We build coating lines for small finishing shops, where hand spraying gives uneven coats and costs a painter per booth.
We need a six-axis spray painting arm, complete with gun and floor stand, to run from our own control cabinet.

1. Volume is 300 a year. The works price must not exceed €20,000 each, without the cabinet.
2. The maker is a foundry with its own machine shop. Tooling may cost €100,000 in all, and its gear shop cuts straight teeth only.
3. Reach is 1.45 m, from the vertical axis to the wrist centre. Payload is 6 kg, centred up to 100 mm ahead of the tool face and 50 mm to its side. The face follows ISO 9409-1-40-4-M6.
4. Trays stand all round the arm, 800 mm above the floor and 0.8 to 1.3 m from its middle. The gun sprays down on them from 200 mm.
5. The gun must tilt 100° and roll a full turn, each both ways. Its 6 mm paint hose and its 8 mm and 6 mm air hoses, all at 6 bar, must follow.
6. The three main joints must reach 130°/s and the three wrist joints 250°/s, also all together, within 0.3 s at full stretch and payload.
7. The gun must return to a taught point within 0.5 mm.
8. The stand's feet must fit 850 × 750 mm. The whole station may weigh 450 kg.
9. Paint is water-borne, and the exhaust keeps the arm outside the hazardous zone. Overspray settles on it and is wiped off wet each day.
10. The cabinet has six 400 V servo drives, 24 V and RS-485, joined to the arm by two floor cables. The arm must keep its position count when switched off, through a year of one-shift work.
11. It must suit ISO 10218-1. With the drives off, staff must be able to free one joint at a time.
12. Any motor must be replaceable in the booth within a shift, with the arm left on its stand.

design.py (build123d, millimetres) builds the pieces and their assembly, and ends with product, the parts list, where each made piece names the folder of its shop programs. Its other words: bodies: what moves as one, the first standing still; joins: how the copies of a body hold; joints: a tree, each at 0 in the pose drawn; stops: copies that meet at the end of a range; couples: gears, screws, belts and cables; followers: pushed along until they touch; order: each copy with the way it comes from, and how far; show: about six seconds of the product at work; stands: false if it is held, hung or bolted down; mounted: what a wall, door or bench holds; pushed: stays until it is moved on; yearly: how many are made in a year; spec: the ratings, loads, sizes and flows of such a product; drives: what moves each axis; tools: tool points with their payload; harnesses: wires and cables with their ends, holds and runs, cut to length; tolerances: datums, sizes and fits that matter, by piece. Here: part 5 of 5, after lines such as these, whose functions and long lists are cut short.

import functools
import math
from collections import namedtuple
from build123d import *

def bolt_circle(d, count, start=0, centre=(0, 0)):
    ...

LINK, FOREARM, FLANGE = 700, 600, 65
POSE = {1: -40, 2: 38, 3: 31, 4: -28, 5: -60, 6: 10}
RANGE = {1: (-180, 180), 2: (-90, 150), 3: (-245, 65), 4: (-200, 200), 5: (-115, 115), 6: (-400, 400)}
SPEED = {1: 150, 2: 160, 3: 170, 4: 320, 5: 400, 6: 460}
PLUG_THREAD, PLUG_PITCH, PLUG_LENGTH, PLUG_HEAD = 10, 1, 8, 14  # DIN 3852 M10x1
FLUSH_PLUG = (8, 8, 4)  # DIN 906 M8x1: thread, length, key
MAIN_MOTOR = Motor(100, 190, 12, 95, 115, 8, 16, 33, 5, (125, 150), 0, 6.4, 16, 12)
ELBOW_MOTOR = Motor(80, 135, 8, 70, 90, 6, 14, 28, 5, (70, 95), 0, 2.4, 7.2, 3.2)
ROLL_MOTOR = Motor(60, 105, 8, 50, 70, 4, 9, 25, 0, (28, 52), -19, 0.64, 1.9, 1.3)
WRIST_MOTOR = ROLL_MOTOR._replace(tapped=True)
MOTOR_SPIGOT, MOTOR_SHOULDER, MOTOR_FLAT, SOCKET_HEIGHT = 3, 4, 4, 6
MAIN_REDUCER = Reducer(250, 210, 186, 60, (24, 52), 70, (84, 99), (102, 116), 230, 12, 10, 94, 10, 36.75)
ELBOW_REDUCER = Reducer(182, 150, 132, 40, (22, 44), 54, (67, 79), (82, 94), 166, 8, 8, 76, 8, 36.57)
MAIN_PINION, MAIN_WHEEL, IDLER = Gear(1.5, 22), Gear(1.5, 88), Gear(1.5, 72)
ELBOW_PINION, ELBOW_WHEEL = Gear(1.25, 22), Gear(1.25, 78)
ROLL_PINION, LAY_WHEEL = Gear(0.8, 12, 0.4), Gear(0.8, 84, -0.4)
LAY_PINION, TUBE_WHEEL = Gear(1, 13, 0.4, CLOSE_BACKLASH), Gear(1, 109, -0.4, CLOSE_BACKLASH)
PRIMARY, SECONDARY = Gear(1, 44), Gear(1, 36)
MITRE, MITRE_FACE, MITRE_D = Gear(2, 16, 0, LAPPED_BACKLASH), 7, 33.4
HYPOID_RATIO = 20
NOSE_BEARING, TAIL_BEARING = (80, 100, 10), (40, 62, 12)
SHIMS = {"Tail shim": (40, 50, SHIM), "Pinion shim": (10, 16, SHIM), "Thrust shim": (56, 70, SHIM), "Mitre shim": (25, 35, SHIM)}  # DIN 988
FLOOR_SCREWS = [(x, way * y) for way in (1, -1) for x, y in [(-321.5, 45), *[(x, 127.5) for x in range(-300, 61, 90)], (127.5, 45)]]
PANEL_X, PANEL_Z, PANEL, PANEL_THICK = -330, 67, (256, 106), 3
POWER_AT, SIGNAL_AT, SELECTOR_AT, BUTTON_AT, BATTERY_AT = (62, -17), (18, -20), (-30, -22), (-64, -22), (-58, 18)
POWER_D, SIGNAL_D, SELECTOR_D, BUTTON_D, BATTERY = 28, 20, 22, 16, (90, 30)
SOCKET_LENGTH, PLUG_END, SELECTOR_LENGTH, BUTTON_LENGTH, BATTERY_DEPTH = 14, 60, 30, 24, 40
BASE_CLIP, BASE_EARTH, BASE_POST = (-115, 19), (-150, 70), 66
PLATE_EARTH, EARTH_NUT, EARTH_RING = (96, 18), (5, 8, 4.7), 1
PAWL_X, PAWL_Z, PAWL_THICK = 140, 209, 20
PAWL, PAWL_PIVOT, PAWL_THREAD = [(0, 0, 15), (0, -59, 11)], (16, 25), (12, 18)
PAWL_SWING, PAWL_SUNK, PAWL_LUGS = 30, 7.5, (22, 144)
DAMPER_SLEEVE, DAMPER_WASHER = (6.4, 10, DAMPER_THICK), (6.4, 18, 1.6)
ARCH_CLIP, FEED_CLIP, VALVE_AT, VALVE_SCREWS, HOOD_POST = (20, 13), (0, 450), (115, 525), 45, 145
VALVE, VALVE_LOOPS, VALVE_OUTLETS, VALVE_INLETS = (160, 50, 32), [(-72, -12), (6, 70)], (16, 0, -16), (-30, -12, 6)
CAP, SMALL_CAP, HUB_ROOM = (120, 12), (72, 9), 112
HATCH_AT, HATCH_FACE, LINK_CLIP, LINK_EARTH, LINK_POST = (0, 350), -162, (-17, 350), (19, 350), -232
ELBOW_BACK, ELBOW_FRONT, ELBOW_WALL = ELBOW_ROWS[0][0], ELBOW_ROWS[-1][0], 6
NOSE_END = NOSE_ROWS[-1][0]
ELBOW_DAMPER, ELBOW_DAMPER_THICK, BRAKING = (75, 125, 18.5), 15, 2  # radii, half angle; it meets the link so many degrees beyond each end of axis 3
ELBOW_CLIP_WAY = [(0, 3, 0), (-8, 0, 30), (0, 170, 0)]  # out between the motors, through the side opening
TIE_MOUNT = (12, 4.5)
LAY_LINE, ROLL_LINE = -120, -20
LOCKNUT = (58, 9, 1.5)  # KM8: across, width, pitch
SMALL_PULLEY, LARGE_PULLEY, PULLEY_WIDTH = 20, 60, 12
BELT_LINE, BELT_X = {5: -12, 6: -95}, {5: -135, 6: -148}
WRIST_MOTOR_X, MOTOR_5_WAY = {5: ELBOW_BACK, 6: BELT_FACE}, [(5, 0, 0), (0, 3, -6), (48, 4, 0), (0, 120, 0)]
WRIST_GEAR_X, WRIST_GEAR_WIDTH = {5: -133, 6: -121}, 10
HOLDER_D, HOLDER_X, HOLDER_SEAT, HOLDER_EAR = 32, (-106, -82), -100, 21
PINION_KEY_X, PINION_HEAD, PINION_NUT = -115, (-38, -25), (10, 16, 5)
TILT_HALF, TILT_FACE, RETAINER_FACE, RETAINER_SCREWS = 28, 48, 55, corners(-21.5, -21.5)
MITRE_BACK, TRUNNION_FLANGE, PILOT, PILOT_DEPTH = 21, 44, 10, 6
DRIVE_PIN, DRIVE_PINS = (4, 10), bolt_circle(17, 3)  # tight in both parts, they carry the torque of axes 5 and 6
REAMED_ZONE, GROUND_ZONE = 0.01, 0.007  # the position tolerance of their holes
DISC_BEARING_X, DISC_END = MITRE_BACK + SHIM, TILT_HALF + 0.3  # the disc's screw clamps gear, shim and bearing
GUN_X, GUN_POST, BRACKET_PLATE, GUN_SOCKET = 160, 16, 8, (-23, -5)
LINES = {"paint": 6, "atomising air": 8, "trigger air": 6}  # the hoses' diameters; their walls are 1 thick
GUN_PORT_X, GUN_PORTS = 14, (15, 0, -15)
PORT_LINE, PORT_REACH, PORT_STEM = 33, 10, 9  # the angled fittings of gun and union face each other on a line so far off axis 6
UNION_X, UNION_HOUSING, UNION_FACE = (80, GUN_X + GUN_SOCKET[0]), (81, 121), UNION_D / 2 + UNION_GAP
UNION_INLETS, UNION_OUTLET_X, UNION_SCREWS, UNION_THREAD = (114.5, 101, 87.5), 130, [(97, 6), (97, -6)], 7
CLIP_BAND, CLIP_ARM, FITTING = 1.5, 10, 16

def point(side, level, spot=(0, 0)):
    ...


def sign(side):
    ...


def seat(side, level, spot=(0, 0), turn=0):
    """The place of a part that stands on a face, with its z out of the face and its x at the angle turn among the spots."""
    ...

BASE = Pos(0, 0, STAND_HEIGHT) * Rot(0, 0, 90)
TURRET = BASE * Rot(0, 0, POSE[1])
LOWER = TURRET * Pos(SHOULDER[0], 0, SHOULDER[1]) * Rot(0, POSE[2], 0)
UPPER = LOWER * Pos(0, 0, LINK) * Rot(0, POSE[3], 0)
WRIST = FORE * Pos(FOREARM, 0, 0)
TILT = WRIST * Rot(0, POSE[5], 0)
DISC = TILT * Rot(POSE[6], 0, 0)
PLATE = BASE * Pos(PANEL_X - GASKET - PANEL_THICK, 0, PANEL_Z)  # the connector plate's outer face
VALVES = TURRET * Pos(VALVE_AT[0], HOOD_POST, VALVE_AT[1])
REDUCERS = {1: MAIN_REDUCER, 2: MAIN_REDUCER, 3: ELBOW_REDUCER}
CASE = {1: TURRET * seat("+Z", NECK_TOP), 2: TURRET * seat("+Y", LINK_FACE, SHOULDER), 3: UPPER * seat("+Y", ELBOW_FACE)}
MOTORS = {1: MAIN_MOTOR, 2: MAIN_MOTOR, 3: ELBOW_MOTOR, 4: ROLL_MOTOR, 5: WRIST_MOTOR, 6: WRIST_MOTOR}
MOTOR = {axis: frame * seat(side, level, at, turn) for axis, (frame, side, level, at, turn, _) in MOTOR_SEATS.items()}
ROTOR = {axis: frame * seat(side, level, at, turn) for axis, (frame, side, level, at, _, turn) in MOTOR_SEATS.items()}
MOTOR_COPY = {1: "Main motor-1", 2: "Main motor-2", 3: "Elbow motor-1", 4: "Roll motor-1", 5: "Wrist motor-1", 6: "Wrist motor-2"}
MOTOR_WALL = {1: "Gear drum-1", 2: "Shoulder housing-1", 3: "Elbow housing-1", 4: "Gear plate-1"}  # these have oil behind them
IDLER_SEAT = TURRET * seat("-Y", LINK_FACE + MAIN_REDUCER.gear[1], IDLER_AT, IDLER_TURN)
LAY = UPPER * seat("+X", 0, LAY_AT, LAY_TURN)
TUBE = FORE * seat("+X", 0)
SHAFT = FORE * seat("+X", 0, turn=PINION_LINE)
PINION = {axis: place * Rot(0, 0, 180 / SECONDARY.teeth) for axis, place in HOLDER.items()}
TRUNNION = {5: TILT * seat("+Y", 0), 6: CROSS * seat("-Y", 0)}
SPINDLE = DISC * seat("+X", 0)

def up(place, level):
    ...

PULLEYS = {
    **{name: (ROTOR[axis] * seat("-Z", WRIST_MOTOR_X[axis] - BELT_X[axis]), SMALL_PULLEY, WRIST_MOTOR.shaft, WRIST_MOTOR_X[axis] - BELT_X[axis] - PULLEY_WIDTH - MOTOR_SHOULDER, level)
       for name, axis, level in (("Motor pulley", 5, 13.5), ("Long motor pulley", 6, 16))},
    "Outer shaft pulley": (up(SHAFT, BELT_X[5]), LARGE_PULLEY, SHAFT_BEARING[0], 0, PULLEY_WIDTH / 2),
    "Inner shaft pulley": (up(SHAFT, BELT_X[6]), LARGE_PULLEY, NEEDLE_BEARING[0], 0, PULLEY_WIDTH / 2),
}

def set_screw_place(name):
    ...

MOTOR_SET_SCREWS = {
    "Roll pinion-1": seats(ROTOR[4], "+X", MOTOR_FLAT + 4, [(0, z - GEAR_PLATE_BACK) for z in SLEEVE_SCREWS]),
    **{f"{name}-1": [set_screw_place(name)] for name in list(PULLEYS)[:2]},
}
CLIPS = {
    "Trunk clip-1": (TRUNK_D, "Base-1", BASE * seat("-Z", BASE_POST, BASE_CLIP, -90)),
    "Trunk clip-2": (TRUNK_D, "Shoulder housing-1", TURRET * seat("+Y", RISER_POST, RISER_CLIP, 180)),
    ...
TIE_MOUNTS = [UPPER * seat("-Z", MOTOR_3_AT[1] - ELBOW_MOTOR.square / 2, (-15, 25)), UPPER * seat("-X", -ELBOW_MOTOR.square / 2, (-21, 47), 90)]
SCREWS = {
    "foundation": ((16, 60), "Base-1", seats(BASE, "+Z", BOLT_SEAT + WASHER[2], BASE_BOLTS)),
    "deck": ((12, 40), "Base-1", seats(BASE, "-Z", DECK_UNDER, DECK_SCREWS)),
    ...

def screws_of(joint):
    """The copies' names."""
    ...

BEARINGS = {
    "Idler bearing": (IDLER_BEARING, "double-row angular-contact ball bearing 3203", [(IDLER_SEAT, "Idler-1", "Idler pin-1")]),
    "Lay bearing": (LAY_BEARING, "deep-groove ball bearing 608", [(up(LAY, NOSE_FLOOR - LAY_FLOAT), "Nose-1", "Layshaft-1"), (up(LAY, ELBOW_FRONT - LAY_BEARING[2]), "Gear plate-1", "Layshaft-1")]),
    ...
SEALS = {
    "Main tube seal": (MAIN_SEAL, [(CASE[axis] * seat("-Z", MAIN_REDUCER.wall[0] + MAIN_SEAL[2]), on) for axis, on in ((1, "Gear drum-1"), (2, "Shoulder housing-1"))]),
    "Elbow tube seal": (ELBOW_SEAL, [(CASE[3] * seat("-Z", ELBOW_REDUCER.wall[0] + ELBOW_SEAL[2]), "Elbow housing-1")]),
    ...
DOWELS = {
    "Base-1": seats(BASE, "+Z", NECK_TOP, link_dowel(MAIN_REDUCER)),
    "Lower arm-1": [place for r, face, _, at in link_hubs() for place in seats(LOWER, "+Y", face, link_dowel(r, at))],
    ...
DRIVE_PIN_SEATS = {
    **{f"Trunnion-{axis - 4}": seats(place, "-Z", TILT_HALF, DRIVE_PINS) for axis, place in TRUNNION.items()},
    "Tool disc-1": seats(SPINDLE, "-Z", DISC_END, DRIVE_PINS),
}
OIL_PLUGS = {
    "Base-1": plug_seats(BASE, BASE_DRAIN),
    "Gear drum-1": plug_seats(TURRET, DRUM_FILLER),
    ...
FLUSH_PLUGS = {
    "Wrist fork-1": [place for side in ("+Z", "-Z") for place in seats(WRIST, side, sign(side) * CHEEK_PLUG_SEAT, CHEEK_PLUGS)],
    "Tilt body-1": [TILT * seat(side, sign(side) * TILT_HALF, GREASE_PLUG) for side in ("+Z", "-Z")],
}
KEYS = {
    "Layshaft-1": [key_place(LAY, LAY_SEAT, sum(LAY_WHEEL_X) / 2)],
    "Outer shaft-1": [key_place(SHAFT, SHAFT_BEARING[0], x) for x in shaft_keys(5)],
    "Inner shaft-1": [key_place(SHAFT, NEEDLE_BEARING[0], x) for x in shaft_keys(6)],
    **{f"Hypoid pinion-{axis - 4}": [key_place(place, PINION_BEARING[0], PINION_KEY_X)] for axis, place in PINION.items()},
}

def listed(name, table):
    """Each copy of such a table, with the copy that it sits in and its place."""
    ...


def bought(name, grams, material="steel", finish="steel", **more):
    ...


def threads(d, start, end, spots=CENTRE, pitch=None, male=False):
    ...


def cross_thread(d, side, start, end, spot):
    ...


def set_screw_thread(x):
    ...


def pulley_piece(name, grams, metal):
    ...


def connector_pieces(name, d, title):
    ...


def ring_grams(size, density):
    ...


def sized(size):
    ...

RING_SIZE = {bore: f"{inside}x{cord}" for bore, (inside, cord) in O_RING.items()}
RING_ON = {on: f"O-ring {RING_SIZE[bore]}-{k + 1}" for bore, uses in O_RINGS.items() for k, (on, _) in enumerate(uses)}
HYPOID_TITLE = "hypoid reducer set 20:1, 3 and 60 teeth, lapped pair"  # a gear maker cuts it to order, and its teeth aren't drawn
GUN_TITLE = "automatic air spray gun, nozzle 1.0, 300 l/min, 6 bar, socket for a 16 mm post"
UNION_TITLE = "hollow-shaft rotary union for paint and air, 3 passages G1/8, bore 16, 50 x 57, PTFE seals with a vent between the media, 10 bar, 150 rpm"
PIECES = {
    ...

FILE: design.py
    "Roll needle bearing": bought("open needle bearing HK0808, 8 x 12 x 8", 2.7),
    "Hypoid needle bearing": bought("open needle bearing HK1210, 12 x 16 x 10", 4.6),
    **{name: bought(f"shim ring {sized(size)}, steel, DIN 988", ring_grams(size, 7.85)) for name, size in SHIMS.items()},
    **{f"O-ring {size}": {"bought": f"ORING {size}", "material": "rubber FKM"} for size in RING_SIZE.values()},
    "Thrust bearing": bought("needle thrust bearing AXK5070 with washer AS5070, 50 x 70 x 4", 38, "bearing steel"),
    "Thrust washer": bought("plain thrust washer 10 x 18 x 1", 0.3, "PTFE", "white plastic"),
    "Hypoid pinion": bought(HYPOID_TITLE, 70, threads=threads(PINION_NUT[0], WRIST_GEAR_X[6] + 1, WRIST_GEAR_X[6] - 6, pitch=0.75, male=True)),
    "Hypoid wheel": bought(HYPOID_TITLE, 205),
    **{name: pulley_piece(name, grams, metal) for name, grams, metal in zip(PULLEYS, (24, 31, 67, 75), ("steel", "steel", "aluminium", "aluminium"))},
    "Timing belt": bought("timing belt round-tooth 3 mm, 9 wide, endless, 255 long, 85 teeth", 5, "rubber", "black rubber", flexible=True),
    "Locknut": bought("bearing locknut KM8, M40x1.5", 80, threads=threads(TAIL_BEARING[0], 0, LOCKNUT[1], pitch=LOCKNUT[2])),
    "Tab washer": bought("tab lock washer MB8, DIN 5406", 12),
    "Hub cap": bought(f"rubber-coated steel sealing cap VK {sized(CAP)}", 130, "rubber NBR", "black rubber"),
    "Hatch cap": bought(f"rubber-coated steel sealing cap VK {sized(SMALL_CAP)}", 45, "rubber NBR", "black rubber"),
    "Oil plug": bought("screw plug M10x1 DIN3852-E, steel, with captive FKM seal", 8, finish="zinc steel", threads=threads(PLUG_THREAD, 0, -PLUG_LENGTH, pitch=PLUG_PITCH, male=True)),
    "Flush plug": bought("taper screw plug DIN906 M8x1, steel, hexagon socket 4", 2.5, "mild steel S235", "blackened steel", threads=threads(FLUSH_PLUG[0], 0, -FLUSH_PLUG[1], pitch=PLUG_PITCH, male=True)),
    "Idler circlip": bought("bore circlip DIN 472 40 x 1.75, groove 42.5 x 1.85", 4.97, "spring steel", "blackened spring steel", flexible=True),
    **connector_pieces("Power", POWER_D, "22 poles, 400 V 13 A, IP65"),
    **connector_pieces("Signal", SIGNAL_D, "4 poles, screened, IP65"),
    "Brake release button": bought("panel push button 16 mm with guard collar, momentary, 1 NO, 24 V 5 A, IP65", 22, "stainless steel", "steel", threads=threads(BUTTON_D, 0, -SOCKET_LENGTH, pitch=1, male=True)),
    "Button nut": bought("panel nut M16x1", 4, "brass", "nickel", threads=threads(BUTTON_D, 0, 4, pitch=1)),
    "Brake selector": bought("panel key switch 22 mm, 1 pole, off and 6 ways, break before make, key free at off only, 24 V 2 A, IP65", 55, "zinc", "nickel",
                             threads=threads(SELECTOR_D, 0, -SOCKET_LENGTH, pitch=1, male=True)),
    "Selector nut": bought("panel nut M22x1", 5.5, "brass", "nickel", threads=threads(SELECTOR_D, 0, 4, pitch=1)),
    "Battery box": bought("panel battery pack, two primary cells ER18505 in series, 7.2 V 4 Ah, fused", 110, "ABS", "black plastic"),
    "Board spacer": bought("aluminium round spacer M3 x 8, plain, outside 6", 0.43, "aluminium", "aluminium"),
    "Spray gun": bought(GUN_TITLE, 1000, "stainless steel", "steel", threads=set_screw_thread(sum(GUN_SOCKET) / 2)),
    "Rotary union housing": bought(UNION_TITLE, 340, "stainless steel", "steel",
                                   threads=[t for spot in UNION_SCREWS for t in cross_thread(4, "Y", -UNION_FACE, UNION_THREAD - UNION_FACE, spot)]),
    "Rotary union shaft": bought(UNION_TITLE, 440, "stainless steel", "steel", threads=set_screw_thread(UNION_OUTLET_X)),
    "Valve block": bought("gun control block: trigger valve 3/2 24 V 3 W, air and paint regulators, 6 bar", 750, "aluminium", "aluminium",
                          threads=cross_thread(6, "Y", VALVE[2], VALVE[2] - 12, ARCH_CLIP)),
    **{clip[:-2]: bought(f"one-screw cable clamp, bore {d}, dip-coated steel, for M6", d, finish="zinc steel") for clip, (d, *_) in CLIPS.items()},
    "Tie mount": bought("cable tie mount 12 x 12, heat-stabilised to 125 C, for epoxy", 0.3, "PA6", "white plastic"),
    "Key": bought("parallel key DIN6885 A 3 x 3 x 8, steel C45", 0.5, "steel C45"),
    "Tube key": bought("parallel key DIN6885 A 6 x 6 x 20, steel C45", 5.29, "steel C45"),
    "Pawl screw": bought("shoulder screw 16 x 25, M12, ISO 7379, 12.9", 91, finish="blackened steel", threads=threads(PAWL_THREAD[0], 0, -PAWL_THREAD[1], male=True)),
    "End washer": bought("large or penny washer M5, 20 x 1.2, zinc steel", 2.7, "mild steel", "zinc steel"),
    "Damper washer": bought("large or penny washer ISO7093 M6, 18 x 1.6, zinc steel", 2.8, "mild steel", "zinc steel"),
    "Damper sleeve": bought(f"steel spacer sleeve {sized(DAMPER_SLEEVE)}", 4.3, finish="zinc steel"),
    "Dowel": {"bought": "ISO2338 6x16"},
    "Drive pin": bought("hardened dowel pin 4 m6 x 10, ISO 8734", 1, "bearing steel", "ground steel"),
    "Washer": {"bought": "ISO7089 M16", "finish": "blackened steel"},
    "Motor washer": {"bought": "ISO7089 M4", "finish": "blackened steel"},
    "Slide washer": {"bought": "ISO7089 M5", "finish": "blackened steel"},
    "Lifting lug bolt": {"bought": "ISO4017 M16x25"},
    "Damper screw": {"bought": "ISO7380 M6x25"},
    "End screw": {"bought": "ISO7380 M5x12"},
    "Floor screw": {"bought": "ISO7380 M5x10"},
    "Earth stud": {"bought": "ISO7380 M5x16"},
    "Earth nut": {"bought": "ISO4032 M5"},
    "Pinion nut": {"bought": "ISO4035 M10x0.75"},
    "Motor set screw": {"bought": "ISO4026 M4x4"},
    "Pulley set screw": {"bought": "ISO4026 M4x8"},
    "Gun set screw": {"bought": "ISO4026 M6x16"},
    **{f"Screw M{d}x{length}": {"bought": f"ISO4762 M{d}x{length}", "finish": "blackened steel"} for (d, length), *_ in SCREWS.values()},
}


def pin_circle(side, face, pilot, zone):
    """The drive pins are tight in both parts, so their holes are finished in one holding, from the face and the pilot at these levels, and gauged."""
    return {"datums": [list(point(side, face, (-DRIVE_PINS[0][0], 0))), list(point(side, pilot, (PILOT / 2, 0)))],
            "features": [{"at": list(point(side, face - sign(side) * DRIVE_PIN[1] / 4, spot)), "size": "H7", "position": zone} for spot in DRIVE_PINS]}

TOLERANCES = {name: pin_circle(side, face, TILT_HALF - PILOT_DEPTH / 2, zone) for name, side, face, zone in (
    ("Trunnion", "-Z", TILT_HALF, REAMED_ZONE), ("Tool disc", "-Z", DISC_END, REAMED_ZONE), ("Tilt body", "+Y", TILT_HALF, REAMED_ZONE), ("Mitre gear", "+Z", TILT_HALF, GROUND_ZONE))}

# ======== Joins and bodies ========

WELDS = [  # MAG fillet welds
    *[(f"Short foot-{a}", f"Long foot-{b}") for a in (1, 2) for b in (1, 2)],
    *[(f"Stand leg-{k + 1}", other) for k in range(6) for other in (f"Long foot-{k // 3 + 1}", "Stand top-1")],
    *[(f"Side rail-{k + 1}", f"Stand leg-{(1, 2, 4, 5)[k % 4] + end}") for k in range(8) for end in (0, 1)],
    *[(f"Cross rail-{k + 1}", f"Stand leg-{(1, 3)[k % 2] + end}") for k in range(4) for end in (0, 3)],
]
GLUED = [(f"{name}-{k}", on) for name, on in (("Tie mount", "Elbow motor-1"), ("Pawl pad", "Gear drum-1")) for k in (1, 2)] + [("Elbow damper-1", "Elbow horn-1")]
RINGS = [(f"{name} {ring} ring-{k + 1}", on) for name, (*_, uses) in BEARINGS.items() for k, use in enumerate(uses) for ring, on in zip(("outer", "inner"), use[1:])]
SLID_IN = [(ring, on) for ring, on in RINGS if ring.startswith(("Lay bearing outer", "Shaft bearing outer ring-2"))]
PRESSED = [
    ("Stop pin-1", "Base-1"), ("Idler pin-1", "Shoulder housing-1"), ("Bulkhead-1", "Forearm tube-1"),
    ("Hub cap-1", "Lower arm-1"), ("Hub cap-2", "Lower arm-1"), ("Hatch cap-1", "Lower arm-1"),  # caps and lip seals are drawn without their rubber's oversize
    ("Tube wheel-1", "Forearm tube-1"), ("Lay wheel-1", "Layshaft-1"), ("Outer shaft gear-1", "Outer shaft-1"), ("Inner shaft gear-1", "Inner shaft-1"),
    ("Needle bearing-1", "Outer shaft-1"), ("Needle bearing-2", "Outer shaft-1"), ("Roll needle bearing-1", "Nose-1"),
    ("Hypoid needle bearing-1", "Wrist fork-1"), ("Hypoid needle bearing-2", "Wrist fork-1"),
    *[pair for pair in RINGS if pair not in SLID_IN],
    *[(f"{name}-{k + 1}", on) for name, (_, uses) in SEALS.items() for k, (_, on) in enumerate(uses)],
    *[(copy, on) for copy, on, _ in listed("Dowel", DOWELS) + listed("Drive pin", DRIVE_PIN_SEATS)],
]


def bodies():
    """The pieces that move as one, with all that is pressed into them or screwed on them."""
    groups = {
        "base": ["Base-1", "Main reducer carrier-1", "Main cable tube-1", "Main tube liner-1", "Connector plate-1", "Measurement board-1", "Brake board-1", "Battery box-1"],
        "shoulder": ["Shoulder housing-1", "Gear drum-1", "Gear cover-1", "Motor hood-1", "Hood gasket-1", "Lifting lug bolt-1", "Pawl screw-1", "Valve block-1",
                     "Pawl pad-1", "Pawl pad-2", "Main reducer case-1", "Main reducer case-2", "Main motor-1", "Main motor-2"],
        "lower arm": ["Lower arm-1", "Main reducer carrier-2", "Main cable tube-2", "Main tube liner-2", "Elbow reducer carrier-1", "Elbow cable tube-1", "Elbow tube liner-1", "Shoulder damper-1",
                      *[f"Damper {part}-{k}" for part in ("sleeve", "washer", "screw") for k in (1, 2)]],
        "upper arm": ["Elbow housing-1", "Elbow gear cover-1", "Elbow reducer case-1", "Elbow damper-1", "Elbow horn-1", "Nose-1", "Gear plate-1", "Motor slide-1",
                      "Belt plate-1", "Belt gasket-1", "Belt cover-1", "Side cover-1", "Side gasket-1", "Elbow motor-1", "Roll motor-1", "Wrist motor-1", "Wrist motor-2",
                      "Timing belt-1", "Timing belt-2", "Tie mount-1", "Tie mount-2", *[f"{name} washer-{k}" for name in ("Motor", "Slide") for k in (1, 2, 3, 4)]],
        "forearm": ["Forearm tube-1", "Locknut-1", "Tab washer-1", "Tail shim-1", "Tube key-1", "Wrist fork-1",
                    *[f"{name}-{k}" for name in ("Cheek cover", "Pinion holder", "Thrust bearing", "Thrust shim") for k in (1, 2)]],
        "tilt body": ["Tilt body-1", "Glide ring-1", "Bearing retainer-1", "Trunnion-1", "Hypoid wheel-1", "Wheel shim-1", "Torque arm-1", "Rotary union housing-1"],
        "tool": ["Tool disc-1", "Mitre gear-2", "Mitre shim-1", "Gun bracket-1", "Spray gun-1", "Rotary union shaft-1", "Gun set screw-1", "Gun set screw-2"],
        "pawl": ["Stop pawl-1"],
        "centre gear 1": ["Main centre gear-1", "Main reducer input-1"],
        "centre gear 2": ["Main centre gear-2", "Main reducer input-2"],
        "centre gear 3": ["Elbow centre gear-1", "Elbow reducer input-1"],
        "idler": ["Idler-1", "Idler circlip-1"],
        "layshaft": ["Layshaft-1"],
        "rotor 1": ["Main motor rotor-1", "Main pinion-1", "End washer-1", "End screw-1"],
        "rotor 2": ["Main motor rotor-2", "Main pinion-2", "End washer-2", "End screw-2"],
        "rotor 3": ["Elbow motor rotor-1", "Elbow pinion-1", "End washer-3", "End screw-3"],
        "rotor 4": ["Roll motor rotor-1", "Roll pinion-1"],
        "rotor 5": ["Wrist motor rotor-1", "Motor pulley-1"],
        "rotor 6": ["Wrist motor rotor-2", "Long motor pulley-1"],
        "shaft 5": ["Outer shaft-1", "Outer shaft pulley-1", "Pulley set screw-1"],
        "shaft 6": ["Inner shaft-1", "Inner shaft pulley-1", "Pulley set screw-2", "Thrust washer-1"],
        "pinion 5": ["Hypoid pinion-1", "Tilt input gear-1", "Pinion nut-1", "Pinion spacer-1", "Pinion shim-1"],
        "pinion 6": ["Hypoid pinion-2", "Disc input gear-1", "Pinion nut-2", "Pinion spacer-2", "Pinion shim-2"],
        "cross shaft": ["Trunnion-2", "Hypoid wheel-2", "Wheel shim-2", "Mitre gear-1"],
    }
    small = listed("Key", KEYS) + listed("Oil plug", OIL_PLUGS) + listed("Flush plug", FLUSH_PLUGS) + listed("Motor set screw", MOTOR_SET_SCREWS)
    riders = [*PRESSED, *SLID_IN, *[(copy, on) for copy, on, _ in small], *[(clip, on) for clip, (_, on, _) in CLIPS.items()]]
    riders += [(ring, on) for on, ring in RING_ON.items()] + [(screw, on) for joint, (_, on, _) in SCREWS.items() for screw in screws_of(joint)]
    for copy, on in riders:
        next(group for group in groups.values() if on in group).append(copy)
    return groups


# ======== Motion ========

def where(place, *offset):
    return [round(v, 3) for v in (place * Pos(*offset or (0, 0, 0))).position]


def toward(place, side="+Z"):
    return [round(v, 6) for v in (place * Pos(point(side, sign(side)))).position - place.position]


def hinge(name, on, moves, place, side="+Z", **more):
    return {"name": name, "type": "hinge", "on": on, "moves": moves, "at": where(place), "axis": toward(place, side), **more}


def travel(axis):
    return [end - POSE[axis] for end in RANGE[axis]]


JOINTS = [
    hinge("axis 1", "base", "shoulder", CASE[1], range=travel(1)),
    hinge("axis 2", "shoulder", "lower arm", LOWER, "+Y", range=travel(2)),
    hinge("axis 3", "lower arm", "upper arm", UPPER, "+Y", range=travel(3)),
    hinge("axis 4", "upper arm", "forearm", up(TUBE, NOSE_END), range=travel(4)),
    hinge("axis 5", "forearm", "tilt body", TILT, "+Y", range=travel(5)),
    hinge("axis 6", "tilt body", "tool", up(SPINDLE, FLANGE), range=travel(6)),
    hinge("pawl", "shoulder", "pawl", TURRET * seat("+X", PAWL_X, (0, PAWL_Z)), range=[-PAWL_SWING, PAWL_SWING]),
    *[hinge(f"centre gear {axis}", "shoulder" if axis < 3 else "upper arm", f"centre gear {axis}", up(CASE[axis], r.gear[0])) for axis, r in REDUCERS.items()],
    *[hinge(f"rotor {axis}", "shoulder" if axis < 3 else "upper arm", f"rotor {axis}", place, "+Z" if axis == 4 else "-Z") for axis, place in ROTOR.items()],
    hinge("idler", "shoulder", "idler", IDLER_SEAT, "-Z"),
    hinge("layshaft", "upper arm", "layshaft", up(LAY, ELBOW_FRONT)),
    *[hinge(f"shaft {axis}", "forearm", f"shaft {axis}", up(SHAFT, BELT_X[axis])) for axis in (5, 6)],
    *[hinge(f"pinion {axis}", "forearm", f"pinion {axis}", up(place, HOLDER_SEAT)) for axis, place in PINION.items()],
    hinge("cross shaft", "tilt body", "cross shaft", up(TRUNNION[6], MITRE_BACK)),
]


def couple(follows, drive, ratio, *between, **more):
    return {"follows": follows, "drive": drive, "ratio": ratio, "between": list(between), **more}


def spur(follows, drive, gear, driver, *between):
    return couple(follows, drive, -driver.teeth / gear.teeth, *between)


# A couple has one driver. In the robot, motors 5 and 6 also follow axis 4, and motor 6 follows axis 5, as the controller works out
COUPLES = [
    couple("centre gear 1", "axis 1", -MAIN_REDUCER.ratio, "Main reducer input-1", "Main reducer carrier-1", unit=True),
    spur("rotor 1", "centre gear 1", MAIN_PINION, MAIN_WHEEL, "Main pinion-1", "Main centre gear-1"),
    couple("centre gear 2", "axis 2", MAIN_REDUCER.ratio, "Main reducer input-2", "Main reducer carrier-2", unit=True),
    spur("idler", "centre gear 2", IDLER, MAIN_WHEEL, "Idler-1", "Main centre gear-2"),
    spur("rotor 2", "idler", MAIN_PINION, IDLER, "Main pinion-2", "Idler-1"),
    couple("centre gear 3", "axis 3", -ELBOW_REDUCER.ratio, "Elbow reducer input-1", "Elbow reducer carrier-1", unit=True),
    spur("rotor 3", "centre gear 3", ELBOW_PINION, ELBOW_WHEEL, "Elbow pinion-1", "Elbow centre gear-1"),
    spur("layshaft", "axis 4", LAY_PINION, TUBE_WHEEL, "Layshaft-1", "Tube wheel-1"),
    spur("rotor 4", "layshaft", ROLL_PINION, LAY_WHEEL, "Roll pinion-1", "Lay wheel-1"),
    couple("pinion 5", "axis 5", HYPOID_RATIO, "Hypoid pinion-1", "Hypoid wheel-1", unit=True),
    spur("shaft 5", "pinion 5", PRIMARY, SECONDARY, "Outer shaft gear-1", "Tilt input gear-1"),
    couple("rotor 5", "shaft 5", LARGE_PULLEY / SMALL_PULLEY, "Motor pulley-1", "Outer shaft pulley-1", belt="Timing belt-1"),
    spur("cross shaft", "axis 6", MITRE, MITRE, "Mitre gear-1", "Mitre gear-2"),
    couple("pinion 6", "cross shaft", HYPOID_RATIO, "Hypoid pinion-2", "Hypoid wheel-2", unit=True),
    spur("shaft 6", "pinion 6", PRIMARY, SECONDARY, "Inner shaft gear-1", "Disc input gear-1"),
    couple("rotor 6", "shaft 6", LARGE_PULLEY / SMALL_PULLEY, "Long motor pulley-1", "Inner shaft pulley-1", belt="Timing belt-2"),
]
EFFICIENCY = {1: 0.85, 2: 0.85, 3: 0.85, 4: 0.9, 5: 0.7, 6: 0.65}
GEAR_LIMIT = {1: 980, 2: 980, 3: 265, 4: 30, 5: 18, 6: 10}  # N m that the reducers, the spur gears, the belt and the mitre gears bear without end
PEAK_LIMIT = {1: 1500, 2: 1900, 3: 600, 4: 50, 5: 33, 6: 18}  # N m: the drives' current limits spare the gearing


def overall_ratio(joint):
    stage = next((c for c in COUPLES if c["follows"] == joint), None)
    return abs(stage["ratio"]) * overall_ratio(stage["drive"]) if stage else 1


DRIVES = [{"joint": f"axis {axis}", "by": [copy, copy.replace("-", " rotor-")],
           "rated": min(GEAR_LIMIT[axis], int(MOTORS[axis].rated * overall_ratio(f"rotor {axis}") * EFFICIENCY[axis])),
           "peak": PEAK_LIMIT[axis], "speed": SPEED[axis], "brake": True, **({"with": f"axis {axis - 1}"} if axis > 4 else {})} for axis, copy in MOTOR_COPY.items()]


# ======== Order of assembly ========

def put(copies, frame=BASE, side="+Z", travel=80):
    return {"put": [copies] if isinstance(copies, str) else list(copies), "from": toward(frame, side), "travel": travel}


def steered(copy, moves):
    """It finds its place in the elbow housing by several moves."""
    return {"put": [copy], "path": [where(Rot(*UPPER.orientation), *move) for move in moves]}


def screw(joint):
    (_, length), _, places = SCREWS[joint]
    return put(screws_of(joint), places[0], travel=length + 2)


def one_by_one(joint):
    return [{**screw(joint), "put": [copy]} for copy in screws_of(joint)]


def group(name, stages, *way):
    """Built aside, then put as one."""
    return [{"group": name, "steps": stages}, put(f"@{name}", *way)]


def copies(name, *numbers):
    return [f"{name}-{k}" for k in numbers]


def bearing(name, number, frame, side):
    return put([f"{name} {ring} ring-{number}" for ring in ("outer", "inner")], frame, side, 40)


def fitted(name, table, on, travel=20):
    return [put(copy, place, travel=travel) for copy, host, place in listed(name, table) if host == on]


def clipped(*clips):
    return [stage for clip in clips for stage in (put(clip, CLIPS[clip][2], travel=15), screw(clip))]


def ringed(copy):
    """Its O-ring is stretched over the spigot, into the groove."""
    return {"put": [RING_ON[copy]], "in_place": "opened"}


def reducer_group(axis, name, number, side):
    unit, tube = [f"{name} reducer {part}-{number}" for part in ("case", "carrier", "input")], f"{name} cable tube-{number}"
    stages = [put(unit), *[ringed(part) for part in unit if part in RING_ON], put(f"{name} centre gear-{number}", CASE[axis]), screw(f"gear {axis}"),
              *group(f"cable tube {axis}", [put(tube), ringed(tube)], CASE[axis], "-Z", 130)]
    return [*group(f"reducer {axis}", stages, CASE[axis], side, 130), screw(f"case {axis}")]


def motor_with(axis, wheel):
    """A motor comes in, and out again, with its pinion or pulley on."""
    fixing = [put(f"End {part}-{axis}", MOTOR[axis]) for part in ("washer", "screw")] if axis < 4 else fitted("Motor set screw", MOTOR_SET_SCREWS, wheel)
    return [put(DRIVES[axis - 1]["by"]), put(wheel, MOTOR[axis]), *fixing]


def motor_group(axis, pinion):
    """The greased O-ring is laid in its groove, in plain view, and passes no edge."""
    return [put(RING_ON[MOTOR_WALL[axis]], MOTOR[axis], "-Z"), *group(f"motor {axis}", motor_with(axis, pinion), MOTOR[axis], "-Z", 200), screw(f"motor {axis}")]


def cheek_group(number, name, side):
    cover = f"Cheek cover-{number}"
    return [put(f"Thrust bearing-{number}", WRIST, side), put(f"Thrust shim-{number}", WRIST, side), *group(name, [put(cover), ringed(cover)], WRIST, side), screw(name)]


def belted(number, pulley, washer, joint):
    """The joint's screws are tightened with the belt taut."""
    return [put(f"{pulley}-1", UPPER, "-X"), put(f"Pulley set screw-{number}", set_screw_place(pulley), travel=30), {"put": [f"Timing belt-{number}"], "in_place": "wound"},
            put(copies(washer, 1, 2, 3, 4), UPPER, "-X", 30), screw(joint)]


def pinion_group(axis):
    k = axis - 4
    stages = [put(f"Pinion holder-{k}"), bearing("Pinion bearing", 2 * k - 1, WRIST, "-X"), put(f"Pinion spacer-{k}", WRIST, "+X"), bearing("Pinion bearing", 2 * k, WRIST, "+X"),
              put(f"Pinion shim-{k}", WRIST, "+X"), put(f"Hypoid pinion-{k}", WRIST, "+X"), *fitted("Key", KEYS, f"Hypoid pinion-{k}")]
    return group(f"pinion {axis}", stages, WRIST, "-X", 130)


def trunnion_group(axis):
    """It gets its bearing on the bench. The fork is warmed to 70 C, so that the outer ring slips in."""
    k = axis - 4
    stages = [put(f"Trunnion-{k}"), bearing("Cheek bearing", k, TRUNNION[axis], "-Z"), *fitted("Drive pin", DRIVE_PIN_SEATS, f"Trunnion-{k}"),
              put(f"Wheel shim-{k}", TRUNNION[axis]), put(f"Hypoid wheel-{k}", TRUNNION[axis]), screw(f"hypoid {axis}")]
    return [*group(f"trunnion {axis}", stages, TRUNNION[axis]), screw(f"trunnion {axis}")]


PEDESTAL_ORDER = [
    put(copies("Long foot", 1, 2)), put(copies("Short foot", 1, 2)), put(copies("Stand leg", *range(1, 7))),
    put(copies("Side rail", 1, 2, 3, 4), travel=500), put(copies("Cross rail", 1, 2), travel=500), put(copies("Side rail", 5, 6, 7, 8)), put(copies("Cross rail", 3, 4)),
    put("Stand top-1"), put(copies("Locating sleeve", 1, 2)),
]
DRUM_ORDER = [
    put("Gear drum-1"), put("Main tube seal-1", TURRET, "-Z"), *reducer_group(1, "Main", 1, "-Z"), *motor_group(1, "Main pinion-1"),
    *fitted("Oil plug", OIL_PLUGS, "Gear drum-1"), *fitted("Dowel", DOWELS, "Gear drum-1"),
    put(copies("Pawl pad", 1, 2), TURRET, "+X"), put("Stop pawl-1", TURRET, "+X"), put("Pawl screw-1", TURRET, "+X"),
]
PLATE_ORDER = [
    put("Connector plate-1"), put(["Power socket-1", "Signal socket-1", "Brake selector-1", "Brake release button-1", "Battery box-1"], BASE, "-X"),
    put(["Power socket nut-1", "Signal socket nut-1", "Selector nut-1", "Button nut-1"], BASE, "+X"), screw("battery"),
    put("Earth stud-1", BASE, "-X"), put("Earth nut-1", BASE, "+X"), put("Earth nut-2", BASE, "+X"),
]
BASE_ORDER = [
    put("Base-1"), put("Stop pin-1"), *fitted("Dowel", DOWELS, "Base-1"), *fitted("Oil plug", OIL_PLUGS, "Base-1"), put(copies("Board spacer", *range(1, 11)), BASE, "-Z", 130),
    put(["Measurement board-1", "Brake board-1"], BASE, "-Z", 130), screw("board"), screw("brake board"), put("Main tube liner-1"),
]
SHOULDER_ORDER = [
    put("Shoulder housing-1"), put("Main tube seal-2", TURRET, "-Y"), *fitted("Dowel", DOWELS, "Shoulder housing-1"), put("Lifting lug bolt-1", TURRET, "-Y"),
    *fitted("Oil plug", OIL_PLUGS, "Shoulder housing-1"),
    *group("idler", [put("Idler-1"), bearing("Idler bearing", 1, TURRET, "-Y"), put("Idler circlip-1", TURRET, "-Y", 20)], TURRET, "-Y"), put("Idler pin-1", TURRET, "-Y"), screw("idler"),
    *group("gear cover", [put("Gear cover-1"), *reducer_group(2, "Main", 2, "+Z"), *fitted("Oil plug", OIL_PLUGS, "Gear cover-1")], TURRET, "-Y", 130), screw("gear cover"),
    *motor_group(2, "Main pinion-2"), *group("drum", DRUM_ORDER, TURRET, "-Z", 280), screw("drum"), *group("base", BASE_ORDER, BASE, "-Z", 130), screw("deck"),
]
LAYSHAFT_ORDER = [
    put("Layshaft-1"), *fitted("Key", KEYS, "Layshaft-1"), put("Lay wheel-1", UPPER, "+X"), bearing("Lay bearing", 1, UPPER, "+X"), bearing("Lay bearing", 2, UPPER, "-X"),
    put("Tube wheel-1", UPPER * Rot(LAY_LINE, 0, 0), "-Y"),  # it lies between the lay wheel and a bearing, so it is meshed from the side, and goes in with them
]
NOSE_ORDER = [
    put("Nose-1"), bearing("Nose bearing", 1, UPPER, "+X"), put("Nose seal-1", UPPER, "+X"), put("Roll needle bearing-1", UPPER, "-X"),
    *fitted("Oil plug", OIL_PLUGS, "Nose-1"),
    *group("tube", [put("Forearm tube-1"), put("Tube key-1", TUBE, "+X"), *fitted("Dowel", DOWELS, "Forearm tube-1"), ringed("Forearm tube-1")], UPPER, "+X", 140),
    *group("layshaft", LAYSHAFT_ORDER, UPPER, "-X"),
    *group("gear plate", [put("Gear plate-1"), put("Tail seal-1", UPPER, "+X"), *fitted("Dowel", DOWELS, "Gear plate-1"),
                          *motor_group(4, "Roll pinion-1")], UPPER, "-X"), screw("gear plate"),
    put("Tail shim-1", UPPER, "-X", 120), bearing("Tail bearing", 1, UPPER, "-X"), put("Tab washer-1", UPPER, "-X", 120), put("Locknut-1", UPPER, "-X", 120),
    *group("bulkhead", [put("Bulkhead-1"), ringed("Bulkhead-1"), bearing("Shaft bearing", 2, UPPER, "-X")], UPPER, "+X"),
]
SHAFT_ORDER = [put("Outer shaft-1"), put("Needle bearing-1", UPPER, "-X"), put("Needle bearing-2", UPPER, "+X"), put("Inner shaft-1", UPPER, "-X", 650)]
BELT_PLATE_ORDER = [put("Belt plate-1"), bearing("Shaft bearing", 1, UPPER, "+X")]
SLIDE_ORDER = [*motor_with(6, "Long motor pulley-1"), put("Motor slide-1", UPPER, "-X"), screw("motor 6")]
DISC_ORDER = [
    put("Bearing retainer-1"), ringed("Bearing retainer-1"), put("Disc seal-1", TILT, "+X"), put("Tool disc-1", TILT, "+X"),
    *fitted("Drive pin", DRIVE_PIN_SEATS, "Tool disc-1"), bearing("Disc bearing", 1, TILT, "-X"), put("Mitre shim-1", TILT, "-X"), put("Mitre gear-2", TILT, "-X"), screw("disc"),
]
TILT_ORDER = [
    put("Tilt body-1"), *group("disc", DISC_ORDER, TILT, "+X"), screw("retainer"), put("Torque arm-1", TILT, "+X"), screw("torque arm"),
    put("Mitre gear-1", TILT, "-Y"), bearing("Cheek bearing", 3, TILT, "-Y"),
    put(RING_ON["Tilt body-1"], TILT, "-Y"), put("Glide ring-1", TILT, "-Y"), *fitted("Flush plug", FLUSH_PLUGS, "Tilt body-1"),
]
WRIST_ORDER = [
    put("Wrist fork-1"), put("Cheek seal-1", WRIST, "+Y"), put("Cheek seal-2", WRIST, "-Y"),
    put(copies("Hypoid needle bearing", 1, 2), WRIST, "-X", 110), *pinion_group(5), *pinion_group(6), screw("holders"),
    *group("tilt body", TILT_ORDER, WRIST, "+X", 100), *trunnion_group(5), *trunnion_group(6),
    put(["Tilt input gear-1", "Disc input gear-1"], WRIST, "-X"), put(copies("Pinion nut", 1, 2), WRIST, "-X"), *cheek_group(1, "left cheek", "+Y"), *cheek_group(2, "right cheek", "-Y"),
    *fitted("Oil plug", OIL_PLUGS, "Wrist fork-1"), *fitted("Flush plug", FLUSH_PLUGS, "Wrist fork-1"),
]
UPPER_ORDER = [
    put("Elbow housing-1"), put("Elbow tube seal-1", UPPER, "-Y"), *fitted("Dowel", DOWELS, "Elbow housing-1"), *fitted("Oil plug", OIL_PLUGS, "Elbow housing-1"),
    *group("elbow cover", [put("Elbow gear cover-1"), *reducer_group(3, "Elbow", 1, "+Z")], UPPER, "-Y", 110), screw("elbow cover"),
    *group("elbow stop", [put("Elbow horn-1"), put("Elbow damper-1", UPPER, "-Y")], UPPER, "-Y"), screw("horn"), *motor_group(3, "Elbow pinion-1"),
    *[put(f"Tie mount-{k + 1}", place, travel=15) for k, place in enumerate(TIE_MOUNTS)],
    *group("nose", NOSE_ORDER, UPPER, "+X", 140), screw("nose"), *group("shafts", SHAFT_ORDER, UPPER, "-X", 620), *group("belt plate", BELT_PLATE_ORDER, UPPER, "-X", 150),
    screw("belt plate"), put("Shaft seal-1", UPPER, "+X"),  # after the shaft, which is pressed in against an anvil on its bearing's inner ring
    *fitted("Key", KEYS, "Outer shaft-1", 6), put("Outer shaft gear-1", UPPER, "+X"),
    {"group": "motor 5", "steps": motor_with(5, "Motor pulley-1")}, steered("@motor 5", MOTOR_5_WAY), *belted(1, "Outer shaft pulley", "Motor washer", "motor 5"), put("Thrust washer-1", UPPER, "-X"),
    *fitted("Key", KEYS, "Inner shaft-1", 6), put("Inner shaft gear-1", UPPER, "+X"), *group("motor 6", SLIDE_ORDER, UPPER, "-X", 140), *belted(2, "Inner shaft pulley", "Slide washer", "slide"),
    put("Belt gasket-1", UPPER, "-X"), put("Belt cover-1", UPPER, "-X"), screw("belt cover"), *group("wrist", WRIST_ORDER, UPPER, "+X"), *one_by_one("wrist"),
]
# The harness is soldered to the connector plate on the bench. It is drawn in with its contacts bare, and then gets its housings and its clips.
HARNESS_CLIPS = ["Trunk clip-1", "Trunk clip-2", "Branch clip-1", "Branch clip-2", "Branch clip-3"]
WIRING_ORDER = [
    put("Plate gasket-1", BASE, "-X"), *group("connector plate", PLATE_ORDER, BASE, "-X"), *clipped(*HARNESS_CLIPS[:-1]),
    steered(HARNESS_CLIPS[-1], ELBOW_CLIP_WAY),
    screw(HARNESS_CLIPS[-1]), screw("earth"), screw("link earth"), screw("plate"),
    put("Floor gasket-1", BASE, "-Z"), put("Floor plate-1", BASE, "-Z"), put(copies("Floor screw", *range(1, len(FLOOR_SCREWS) + 1)), BASE, "-Z", 20),
]
ARM_ORDER = [
    *SHOULDER_ORDER, put("Main tube liner-2", LOWER, "-Y", 130), *group("lower arm", [put("Lower arm-1"), *fitted("Dowel", DOWELS, "Lower arm-1")], LOWER, "-Y"), screw("lower hub"), put("Shoulder damper-1", LOWER, "-Y", 120),
    *[put(copies(f"Damper {part}", 1, 2), LOWER, "-Y") for part in ("sleeve", "washer", "screw")],
    *group("upper arm", [*UPPER_ORDER, put("Elbow tube liner-1", UPPER, "-Y", 110)], UPPER, "+Y"), screw("upper hub"), *WIRING_ORDER,
    put(copies("Hub cap", 1, 2), LOWER, "-Y"), put("Hatch cap-1", LOWER, "+Y", 30),
    put("Hood gasket-1", TURRET, "+Y"), put("Motor hood-1", TURRET, "+Y", 110), screw("hood"), put("Side gasket-1", UPPER, "+Y"), put("Side cover-1", UPPER, "+Y"), screw("side cover"),
]
ORDER = [
    *PEDESTAL_ORDER, *group("arm", ARM_ORDER), *[put(copy, travel=20) for copy in copies("Washer", 1, 2, 3)], *one_by_one("foundation"), put(["Power plug-1", "Signal plug-1"], BASE, "-X"),
    *group("bracket", [put("Gun bracket-1"), *fitted("Dowel", DOWELS, "Gun bracket-1")], DISC, "+X"), screw("bracket"),
    put(["Rotary union housing-1", "Rotary union shaft-1"], DISC, "+X"), put("Gun set screw-2", DISC, "-Y", 20), screw("union"), put("Spray gun-1", DISC, "+X"), put("Gun set screw-1", DISC, "-Y", 20),
    put("Valve block-1", TURRET, "+Y"), screw("valves"), *clipped("Feed clip-1", "Conduit clip-1", "Conduit clip-2", "Hose clip-1"),
]


# ======== Wiring ========
# The drives with their fuses and current limits, the safety circuit with its stop buttons, and the fused 24 V supplies stand in the controller's cabinet, which is left out.
# Motor power, 3 x 400 V from six drives: 4.5 A to each of motors 1 and 2 (11 A while speeding up), 1.9 A to motor 3, 0.8 A to each of the others; power socket, pins 1 to 18.
# Brake release, 24 V 2.8 A from the controller's brake relay, fused 4 A: pin 19, to the brake board, where each brake has its diode, fuse, suppressor and pair of wires; pin 20 is its 0 V.
# Hand release, 24 V 0.75 A: pin 21, through a fuse, the guarded button and the key switch, to one brake at a time. Axes 2 and 3 are slung before they are freed.
# Earth: pin 22, to a splice in the base and on to one in the lower arm; each stud and each motor has a wire of its own from there, and each stud's seat is bare.
# Electronics, 24 V 0.1 A: signal socket to the measurement board, which has its own fuse, feeds and reads the six resolvers and answers over RS-485.
# The resolver cables' screens are earthed at both ends: on the motor's case, and through the board's plated holes and spacers on the base. Each motor's phases are twisted.
# Turn counters, 7.2 V from the battery, 0.3 mA in the mean: the board then excites the resolvers in bursts. 4 Ah last 13000 h switched off, two years of one-shift use.
# Gun trigger valve, 24 V 0.13 A from a controller output, in the feed conduit.
# Across axes 1 to 3 the wires and pairs lie loose and greased in lined tubes, so that each twists by itself; at 2 mm across they bear 900 degrees a metre. The harness is renewed whole.
# The connector plate's leads have slack, so that it can be laid down and the board changed through its window.
# The arm isn't purged: it is for water-borne paint, or for a booth whose exhaust keeps it outside the hazardous zone.

PHASE = {MAIN_MOTOR: (0.75, 4.5), ELBOW_MOTOR: (0.5, 1.9), ROLL_MOTOR: (0.25, 0.8), WRIST_MOTOR: (0.25, 0.8)}  # mm2, A
BRAKE_AMPS = {MAIN_MOTOR: 0.75, ELBOW_MOTOR: 0.4, ROLL_MOTOR: 0.3, WRIST_MOTOR: 0.3}
BRAKE_SUPPLY = [("BRAKE_RELAY", "orange", 2.8), ("BRAKE_0V", "blue", 2.8), ("HAND_24V", "red", 0.75)]


def resolver_nets(axis):
    return ["EXC_P", "EXC_N", f"SIN{axis}", "VMID", f"COS{axis}", "VMID", "SCREEN"]


def terminal(copy, by, place, **more):
    return {"on": copy, "by": by, "at": where(place), "out": toward(place), "row": toward(place, "+X"), **more}


def solder_cups(copy, spot, depth, cups):
    place = PLATE * seat("+X", depth, spot)
    return terminal(copy, "solder", place, pins={str(k + 1): where(place, *cup, 0) for k, cup in enumerate(cups)})


def motor_socket(axis, k, by):
    motor = MOTORS[axis]
    return terminal(MOTOR_COPY[axis], by, MOTOR[axis] * seat("+X", motor.square / 2 + SOCKET_HEIGHT, (motor.offset, -motor.sockets[k]), 90),
                    keyed="axis number on a sleeve, and the branch's length", fitted_in_place=True)


def clamped(*clips):
    return {clip: {"by": clip, "at": where(place, d / 2 + CLIP_ARM, 0, d / 2 + CLIP_BAND), "along": toward(place, "+Y")} for clip in clips for d, _, place in [CLIPS[clip]]}


def breakout(place):
    return {"at": where(place), "along": toward(place, "+X")}


def via(frame, *points):
    return [where(frame, *p) for p in points]


def sleeved(*way):
    return {"via": list(way), "cover": "braid"}


def splice(body, place):
    return {"by": "splice", "body": body, **breakout(place)}


def resolver_pairs(axis):
    """Three thin pairs, each in a spiral screen. At both ends a solder sleeve joins the screens to the first pair's drain wire."""
    colours = ("white", "brown", "green", "yellow", "grey", "pink", "clear")
    *cores, drain = [[net, str(k + 1), str(k + 1), colour, 0.02] for k, (net, colour) in enumerate(zip(resolver_nets(axis), colours))]
    return [{"kind": "2x0.08 screened robot torsion cable, twisted pair, ETFE", "d": 2, "from": f"board {axis}", "to": f"resolver {axis}", "cores": pair}
            for pair in ([*cores[:2], drain], cores[2:4], cores[4:])]


ARM_HARNESS = {
    "name": "Arm", "after": "@connector plate",
    "ends": {
        "power": solder_cups("Power socket-1", POWER_AT, SOCKET_LENGTH, bolt_circle(19, 14) + bolt_circle(10.5, 7) + [(0, 0)]),
        "brake supply": {"board": "Brake board-1", "ref": "J1"}, "brakes": {"board": "Brake board-1", "ref": "J3"},
        "base splice": splice("base", BASE * Pos(-195, 45, 50) * Rot(0, 0, 135)), "link splice": splice("lower arm", LOWER * Pos(26, -220, 420) * Rot(0, 90, 0)),
        "earth": {**terminal(screws_of("earth")[0], "ring M6", BASE * seat("-X", BASE_EARTH[0], (BASE_EARTH[1], BASE_POST))), "row": toward(BASE, "-Z")},
        "plate earth": {**terminal("Earth stud-1", "ring M5", PLATE * seat("-Y", PLATE_EARTH[0], (PANEL_THICK + EARTH_NUT[2], PLATE_EARTH[1]))), "row": toward(BASE, "+X")},
        "link earth": {**terminal(screws_of("link earth")[0], "ring M6", LOWER * seat("+Z", LINK_EARTH[1], (LINK_EARTH[0], LINK_POST))), "row": toward(LOWER, "+Y")},
        **{f"board {axis}": {"board": "Measurement board-1", "ref": f"J{axis + 2}", "keyed": "axis number on a sleeve"} for axis in MOTORS},
        **{f"motor {axis}": motor_socket(axis, 0, "Mini-Fit 2x3") for axis in MOTORS},
        **{f"resolver {axis}": motor_socket(axis, 1, "Micro-Fit 2x4") for axis in MOTORS},
    },
    "holds": {
        **{clip: {**hold, "after": clip} for clip, hold in clamped(*HARNESS_CLIPS).items()},
        **{f"tie {k}": {**breakout(up(place, TIE_MOUNT[1] + d / 2)), "tie": f"Tie mount-{k}"} for k, place, d in zip((1, 2), TIE_MOUNTS, (8, 4.5))},
    },
    "runs": [
        sleeved("power", 305, *via(BASE, (-250, 112, 38), (-200, 20, 36)), "Trunk clip-1"),
        ["brake supply", 130, "Trunk clip-1"], ["brakes", 135, "Trunk clip-1"],
        ["Trunk clip-1", 100, "base splice"], ["base splice", 120, *via(BASE, (-222, 78, 60)), "earth"], ["base splice", 255, *via(BASE, (-250, 110, 70), (-295, 40, 72)), "plate earth"],
        *[[f"board {axis}", length, "Trunk clip-1"] for axis, length in zip(MOTORS, (145, 140, 135, 135, 140, 145))],
        ["Trunk clip-1", 533, *via(BASE, (-30, 0, 84), (0, 0, 150), (0, 0, 260)), "Trunk clip-2"],
        sleeved("Trunk clip-2", 335, *via(TURRET, (-25, 28, 562), (-62, 80, 505), (-78, 112, 420)), "motor 1"),
        ["Trunk clip-2", 315, *via(TURRET, (-32, 22, 562), (-75, 75, 515), (-88, 112, 445)), "resolver 1"],
        sleeved("Trunk clip-2", 195, *via(TURRET, (-12, 16, 558), (-14, 52, 560), (20, 66, 530)), "Branch clip-1"),
        sleeved("Trunk clip-2", 390, *via(TURRET, (38, 12, 564), (170, 70, 530)), "motor 2"),
        ["Trunk clip-2", 405, *via(TURRET, (36, 20, 566), (175, 92, 530)), "resolver 2"],
        ["Branch clip-1", 645, *via(TURRET, (150, -15, 486), (150, -130, 486)), *via(LOWER, (0, -215, 80)), "Branch clip-2"],
        ["Branch clip-2", 200, *via(LOWER, (-8, -200, 440), (12, -208, 462)), "link splice"], ["link splice", 65, "link earth"],
        ["Branch clip-2", 585, *via(LOWER, (0, -226, LINK - 70), (0, -222, LINK - 25), (0, -165, LINK)), *via(UPPER, (0, -75, 0)), "Branch clip-3"],
        *[["Branch clip-3", length, *via(UPPER, (-92, -10, 60)), end] for end, length in (("motor 3", 115), ("resolver 3", 145), ("motor 5", 135))],
        ["Branch clip-3", 200, *via(UPPER, (-88, -22, 62), (-80, 16, 88), (-64, 54, 72)), "resolver 5"],
        ["Branch clip-3", 102, *via(UPPER, (-82, -31, 40), (-99, -27, 30), (-96, -25, 8)), "motor 6"],
        ["Branch clip-3", 155, *via(UPPER, (-94, -33, 62), (-78, -28, 92), (-50, -22, 78)), "tie 2", 74, "resolver 6"],
        sleeved("Branch clip-3", 165, *via(UPPER, (-86, -15, 46), (-72, 18, 32), (-44, 25, 16)), "tie 1"),
        ["tie 1", 105, *via(UPPER, (30, 30, 14), (60, 27, 10)), "motor 4"], ["tie 1", 82, "resolver 4"],
    ],

    "wires": [
        *[[f"{phase}{axis}", f"power.{3 * axis - 2 + k}", f"motor {axis}.{k + 1}", f"{PHASE[motor][0]} mm2 {colour} PTFE 600 V", PHASE[motor][1]]
          for axis, motor in MOTORS.items() for k, (phase, colour) in enumerate(zip("UVW", ("brown", "black", "grey")))],
        *[[net, f"power.{19 + k}", f"brake supply.{k + 1}", f"0.5 mm2 {colour} PTFE", amps] for k, (net, colour, amps) in enumerate(BRAKE_SUPPLY)],
        *[[net, f"brakes.{2 * axis - 1 + k}", f"motor {axis}.{5 + k}", f"0.25 mm2 {colour} PTFE 600 V", BRAKE_AMPS[motor]]
          for axis, motor in MOTORS.items() for k, (net, colour) in enumerate(((f"BRAKE{axis}", "orange"), ("BRAKE_0V", "blue")))],
        *[["PE", "base splice.1", pin, "1 mm2 green-yellow PTFE"] for pin in ("power.22", "earth.1", "plate earth.1", "link splice.1")],
        ["PE", "link splice.1", "link earth.1", "1 mm2 green-yellow PTFE"],
        *[["PE", f"{'base' if axis < 3 else 'link'} splice.1", f"motor {axis}.4", f"{PHASE[motor][0]} mm2 green-yellow PTFE"] for axis, motor in MOTORS.items()],
    ],
    "cables": [pair for axis in MOTORS for pair in resolver_pairs(axis)],
}
SIGNAL_CORES = [("+24V", "red", 0.1), ("GND", "blue", 0.1), ("RS485_A", "white", 0.03), ("RS485_B", "brown", 0.03)]
PLATE_HARNESSES = [
    {"name": "Signal", "after": "@connector plate",
     "ends": {"socket": solder_cups("Signal socket-1", SIGNAL_AT, SOCKET_LENGTH, bolt_circle(7, 4)), "board": {"board": "Measurement board-1", "ref": "J1"}},
     "runs": [{"via": ["socket", 200, "board"], "cover": "twisted"}],
     "wires": [[net, f"socket.{k + 1}", f"board.{k + 1}", f"AWG24 {colour}", amps] for k, (net, colour, amps) in enumerate(SIGNAL_CORES)]},
    {"name": "Hand release", "after": "@connector plate",
     "ends": {"button": solder_cups("Brake release button-1", BUTTON_AT, BUTTON_LENGTH, bolt_circle(7, 2)), "board": {"board": "Brake board-1", "ref": "J2"},
              "selector": solder_cups("Brake selector-1", SELECTOR_AT, SELECTOR_LENGTH, bolt_circle(13, 6) + [(0, 0)])},
     "holds": {"fork": breakout(BASE * Pos(-262, -50, 46))},
     "runs": [["button", 55, "fork"], ["selector", 50, "fork"], sleeved("fork", 240, *via(BASE, (-225, -110, 40), (-165, -120, 50)), "board")],
     "wires": [["HAND", "board.7", "button.1", "0.25 mm2 red", 0.75], ["PRESSED", "button.2", "selector.7", "0.25 mm2 red", 0.75],
               *[[f"FREE{axis}", f"selector.{axis}", f"board.{axis}", "0.25 mm2 orange", BRAKE_AMPS[motor]] for axis, motor in MOTORS.items()]]},
    {"name": "Battery", "after": "@connector plate",
     "ends": {"pack": terminal("Battery box-1", "lead", PLATE * seat("+X", BATTERY_DEPTH, BATTERY_AT), pitch=3), "board": {"board": "Measurement board-1", "ref": "BT1"}},
     "runs": [{"via": ["pack", 200, "board"], "cover": "twisted"}],
     "wires": [["VBAT", "pack.1", "board.1", "AWG26 red", 0.01], ["GND", "pack.2", "board.2", "AWG26 black", 0.01]]},
]


def open_end(place):
    return {"by": "open", "at": where(place), "out": toward(place)}


def floor_cable(name, spot, kind, d, amps, length):
    y = spot[0]
    return {"name": f"{name} cable",
            "ends": {"plug": terminal(f"{name} socket-1", "mould", PLATE * seat("-X", -PLUG_END, spot), drawn=f"{name} plug-1"), "cabinet": open_end(BASE * seat("-X", -390, (y, -255)))},
            "runs": [["plug", length, *via(BASE, (-480, y, 15), (-575, y, -125), (-530, y, -240)), "cabinet"]],
            "cables": [{"kind": kind, "d": d, "from": "plug", "to": "cabinet", "amps": amps}]}


# The floor cables and the feed conduit go on to the cabinet and the paint pump; they are cut off at the pedestal
FLOOR_CABLES = [floor_cable("Power", POWER_AT, "22x1.0 screened grey motor cable", 18, 4.5, 580), floor_cable("Signal", SIGNAL_AT, "4x0.5 screened grey data cable", 9, 0.1, 600)]


def valve_port(side, spot):
    return terminal("Valve block-1", "fitting", VALVES * seat(side, sign(side) * (VALVE["XZ".index(side[1])] / 2 + FITTING), spot))


def angled_port(copy, side, level, z):
    return terminal(copy, "fitting", DISC * seat(side, level + sign(side) * PORT_REACH, (PORT_LINE, z)))


def hoses(pairs, colour="white"):
    return [{"kind": f"{colour} {'PTFE' if a == 'paint' else 'PU'} hose {d}x{d - 2}", "d": d, "from": a, "to": b} for a, b in pairs for d in [LINES.get(a, LINES["trigger air"])]]


FEED = {
    "name": "Feed",
    "ends": {**{line: valve_port("-Z", (x, VALVE[2] / 2)) for line, x in zip(LINES, VALVE_INLETS)}, "booth": open_end(BASE * Pos(-200, 345, -470) * Rot(0, 0, 58) * seat("+X", 0)),
             "coil": terminal("Valve block-1", "lead", VALVES * seat("-Z", -VALVE[1] / 2, (25, VALVE[2] / 2)))},
    "holds": clamped("Feed clip-1"),
    "runs": [*[[end, length, "Feed clip-1"] for end, length in zip((*LINES, "coil"), (105, 121, 138, 163))],
             {"via": ["Feed clip-1", 1900, *via(TURRET, (-344, 260, 280), (-568, 480, 66), (-620, 640, -260), (-470, 480, -455)), "booth"], "cover": "conduit 35"}],
    "cables": [*hoses((line, "booth") for line in LINES), {"kind": "2x0.5 robot cable", "d": 5, "from": "coil", "to": "booth", "amps": 0.13}],
}
GUN_SUPPLY = {
    "name": "Gun supply",
    "ends": {**{line: valve_port("+X", (VALVE[2] / 2, z)) for line, z in zip(LINES, VALVE_OUTLETS)},
             **{f"union {line}": terminal("Rotary union housing-1", "fitting", TILT * seat("+Y", UNION_FACE + FITTING, (x, 0))) for line, x in zip(LINES, UNION_INLETS)}},
    "holds": {**clamped("Conduit clip-1", "Conduit clip-2", "Hose clip-1"), "fan": {**breakout(TILT * Pos(UNION_INLETS[1], UNION_FACE + FITTING + 44) * Rot(0, 0, 90)), "body": "tilt body"}},
    "runs": [*[[line, 260, *via(VALVES, (135, 5, z), (172, 38, z / 2 - 8), (135, 70, -14)), "Conduit clip-1"] for line, z in zip(LINES, VALVE_OUTLETS)],
             {"via": ["Conduit clip-1", 1385, *via(TURRET, (-61, 198, 526), (-166, 200, 590), (-222, 210, 772), (-90, 250, 992), (131, 230, 1106), (320, 175, 1135)), "Conduit clip-2"], "cover": "conduit 25"},
             {"via": ["Conduit clip-2", 140, "Hose clip-1"], "cover": "white spiral"},
             {"via": ["Hose clip-1", 960, *via(UPPER, (200, 170, -105), (330, 255, -185), (510, 305, -180), (605, 250, -60)), "fan"], "cover": "white spiral"},
             *[["fan", length, f"union {line}"] for line, length in zip(LINES, (48, 45, 48))]],
    "cables": hoses((line, f"union {line}") for line in LINES),
}
GUN_LINKS = [  # straight lengths that turn with the gun; they enter its fittings as it slides on the post
    {"name": f"{line.capitalize()} link", "ends": {line: angled_port("Rotary union shaft-1", "+X", UNION_OUTLET_X, z), "gun": angled_port("Spray gun-1", "-X", GUN_X + GUN_PORT_X, z)},
     "runs": [[line, GUN_X + GUN_PORT_X - UNION_OUTLET_X - 2 * PORT_REACH, "gun"]], "cables": hoses([(line, "gun")])}
    for line, z in zip(LINES, GUN_PORTS)
]
PILOT_LOOPS = [
    {"name": f"{colour.title()} pilot hose", "ends": {end: valve_port("+Z", (x, VALVE[2] / 2)) for end, x in zip(("from", "to"), ports)},
     "runs": [["from", length, *via(VALVES, (sum(ports) / 2, VALVE[2] / 2, 0.42 * length + 40)), "to"]], "cables": hoses([("from", "to")], colour)}
    for colour, ports, length in zip(("white", "blue"), VALVE_LOOPS, (330, 230))
]
HARNESSES = [ARM_HARNESS, *PLATE_HARNESSES, *FLOOR_CABLES, FEED, GUN_SUPPLY, *GUN_LINKS, *PILOT_LOOPS]

product = {
    "name": "Six-axis spray painting arm",
    "yearly": 300,
    "pieces": PIECES,
    "bodies": bodies(),
    "joins": [[*pair, "weld"] for pair in WELDS] + [[*pair, "press"] for pair in PRESSED] + [[*pair, "glue"] for pair in GLUED],
    "joints": JOINTS,
    "couples": COUPLES,
    "followers": [{"joint": "pawl", "between": ["Stop pawl-1", "Stop pin-1"], "pushed": True}],
    "stops": [
        *[{"joint": "pawl", "at": way * PAWL_SWING, "between": ["Stop pawl-1", f"Pawl pad-{k}"]} for k, way in ((1, -1), (2, 1))],  # the pad then stops axis 1, just beyond its range
        *[{"joint": "axis 2", "at": end, "between": ["Shoulder damper-1", "Gear cover-1"]} for end in travel(2)],
        *[{"joint": "axis 3", "at": end + way * BRAKING, "between": ["Elbow damper-1", "Lower arm-1"]} for end, way in zip(travel(3), (-1, 1))],
    ],
    "drives": DRIVES,
    "tools": [{"on": "Tool disc-1", "at": where(SPINDLE, 0, 0, FLANGE), "payload_kg": 6}],
    "tolerances": TOLERANCES,
    "order": ORDER,
    "harnesses": HARNESSES,
    "show": [
        {"move": {"axis 1": -28, "axis 4": 20, "axis 5": -10, "axis 6": -8}, "seconds": 0.9},
        {"move": {"axis 1": 40, "axis 4": 36, "axis 6": -12}, "seconds": 1.3},
        {"move": {"axis 2": 16, "axis 3": -42, "axis 4": 28, "axis 5": 17, "axis 6": -10}, "seconds": 0.8},
        {"move": {"axis 1": -28}, "seconds": 1.3},
        {"move": {"axis 1": 5, "axis 2": -6, "axis 3": -40, "axis 5": 115, "axis 6": 80}, "seconds": 1.1},
        {"move": {f"axis {axis}": 0 for axis in POSE}, "seconds": 1.1},
    ],
    "stands": False,
    "mounted": [*copies("Long foot", 1, 2), *copies("Short foot", 1, 2)],  # by eight M12 floor anchors
    "spec": {"grams": 363000},
}
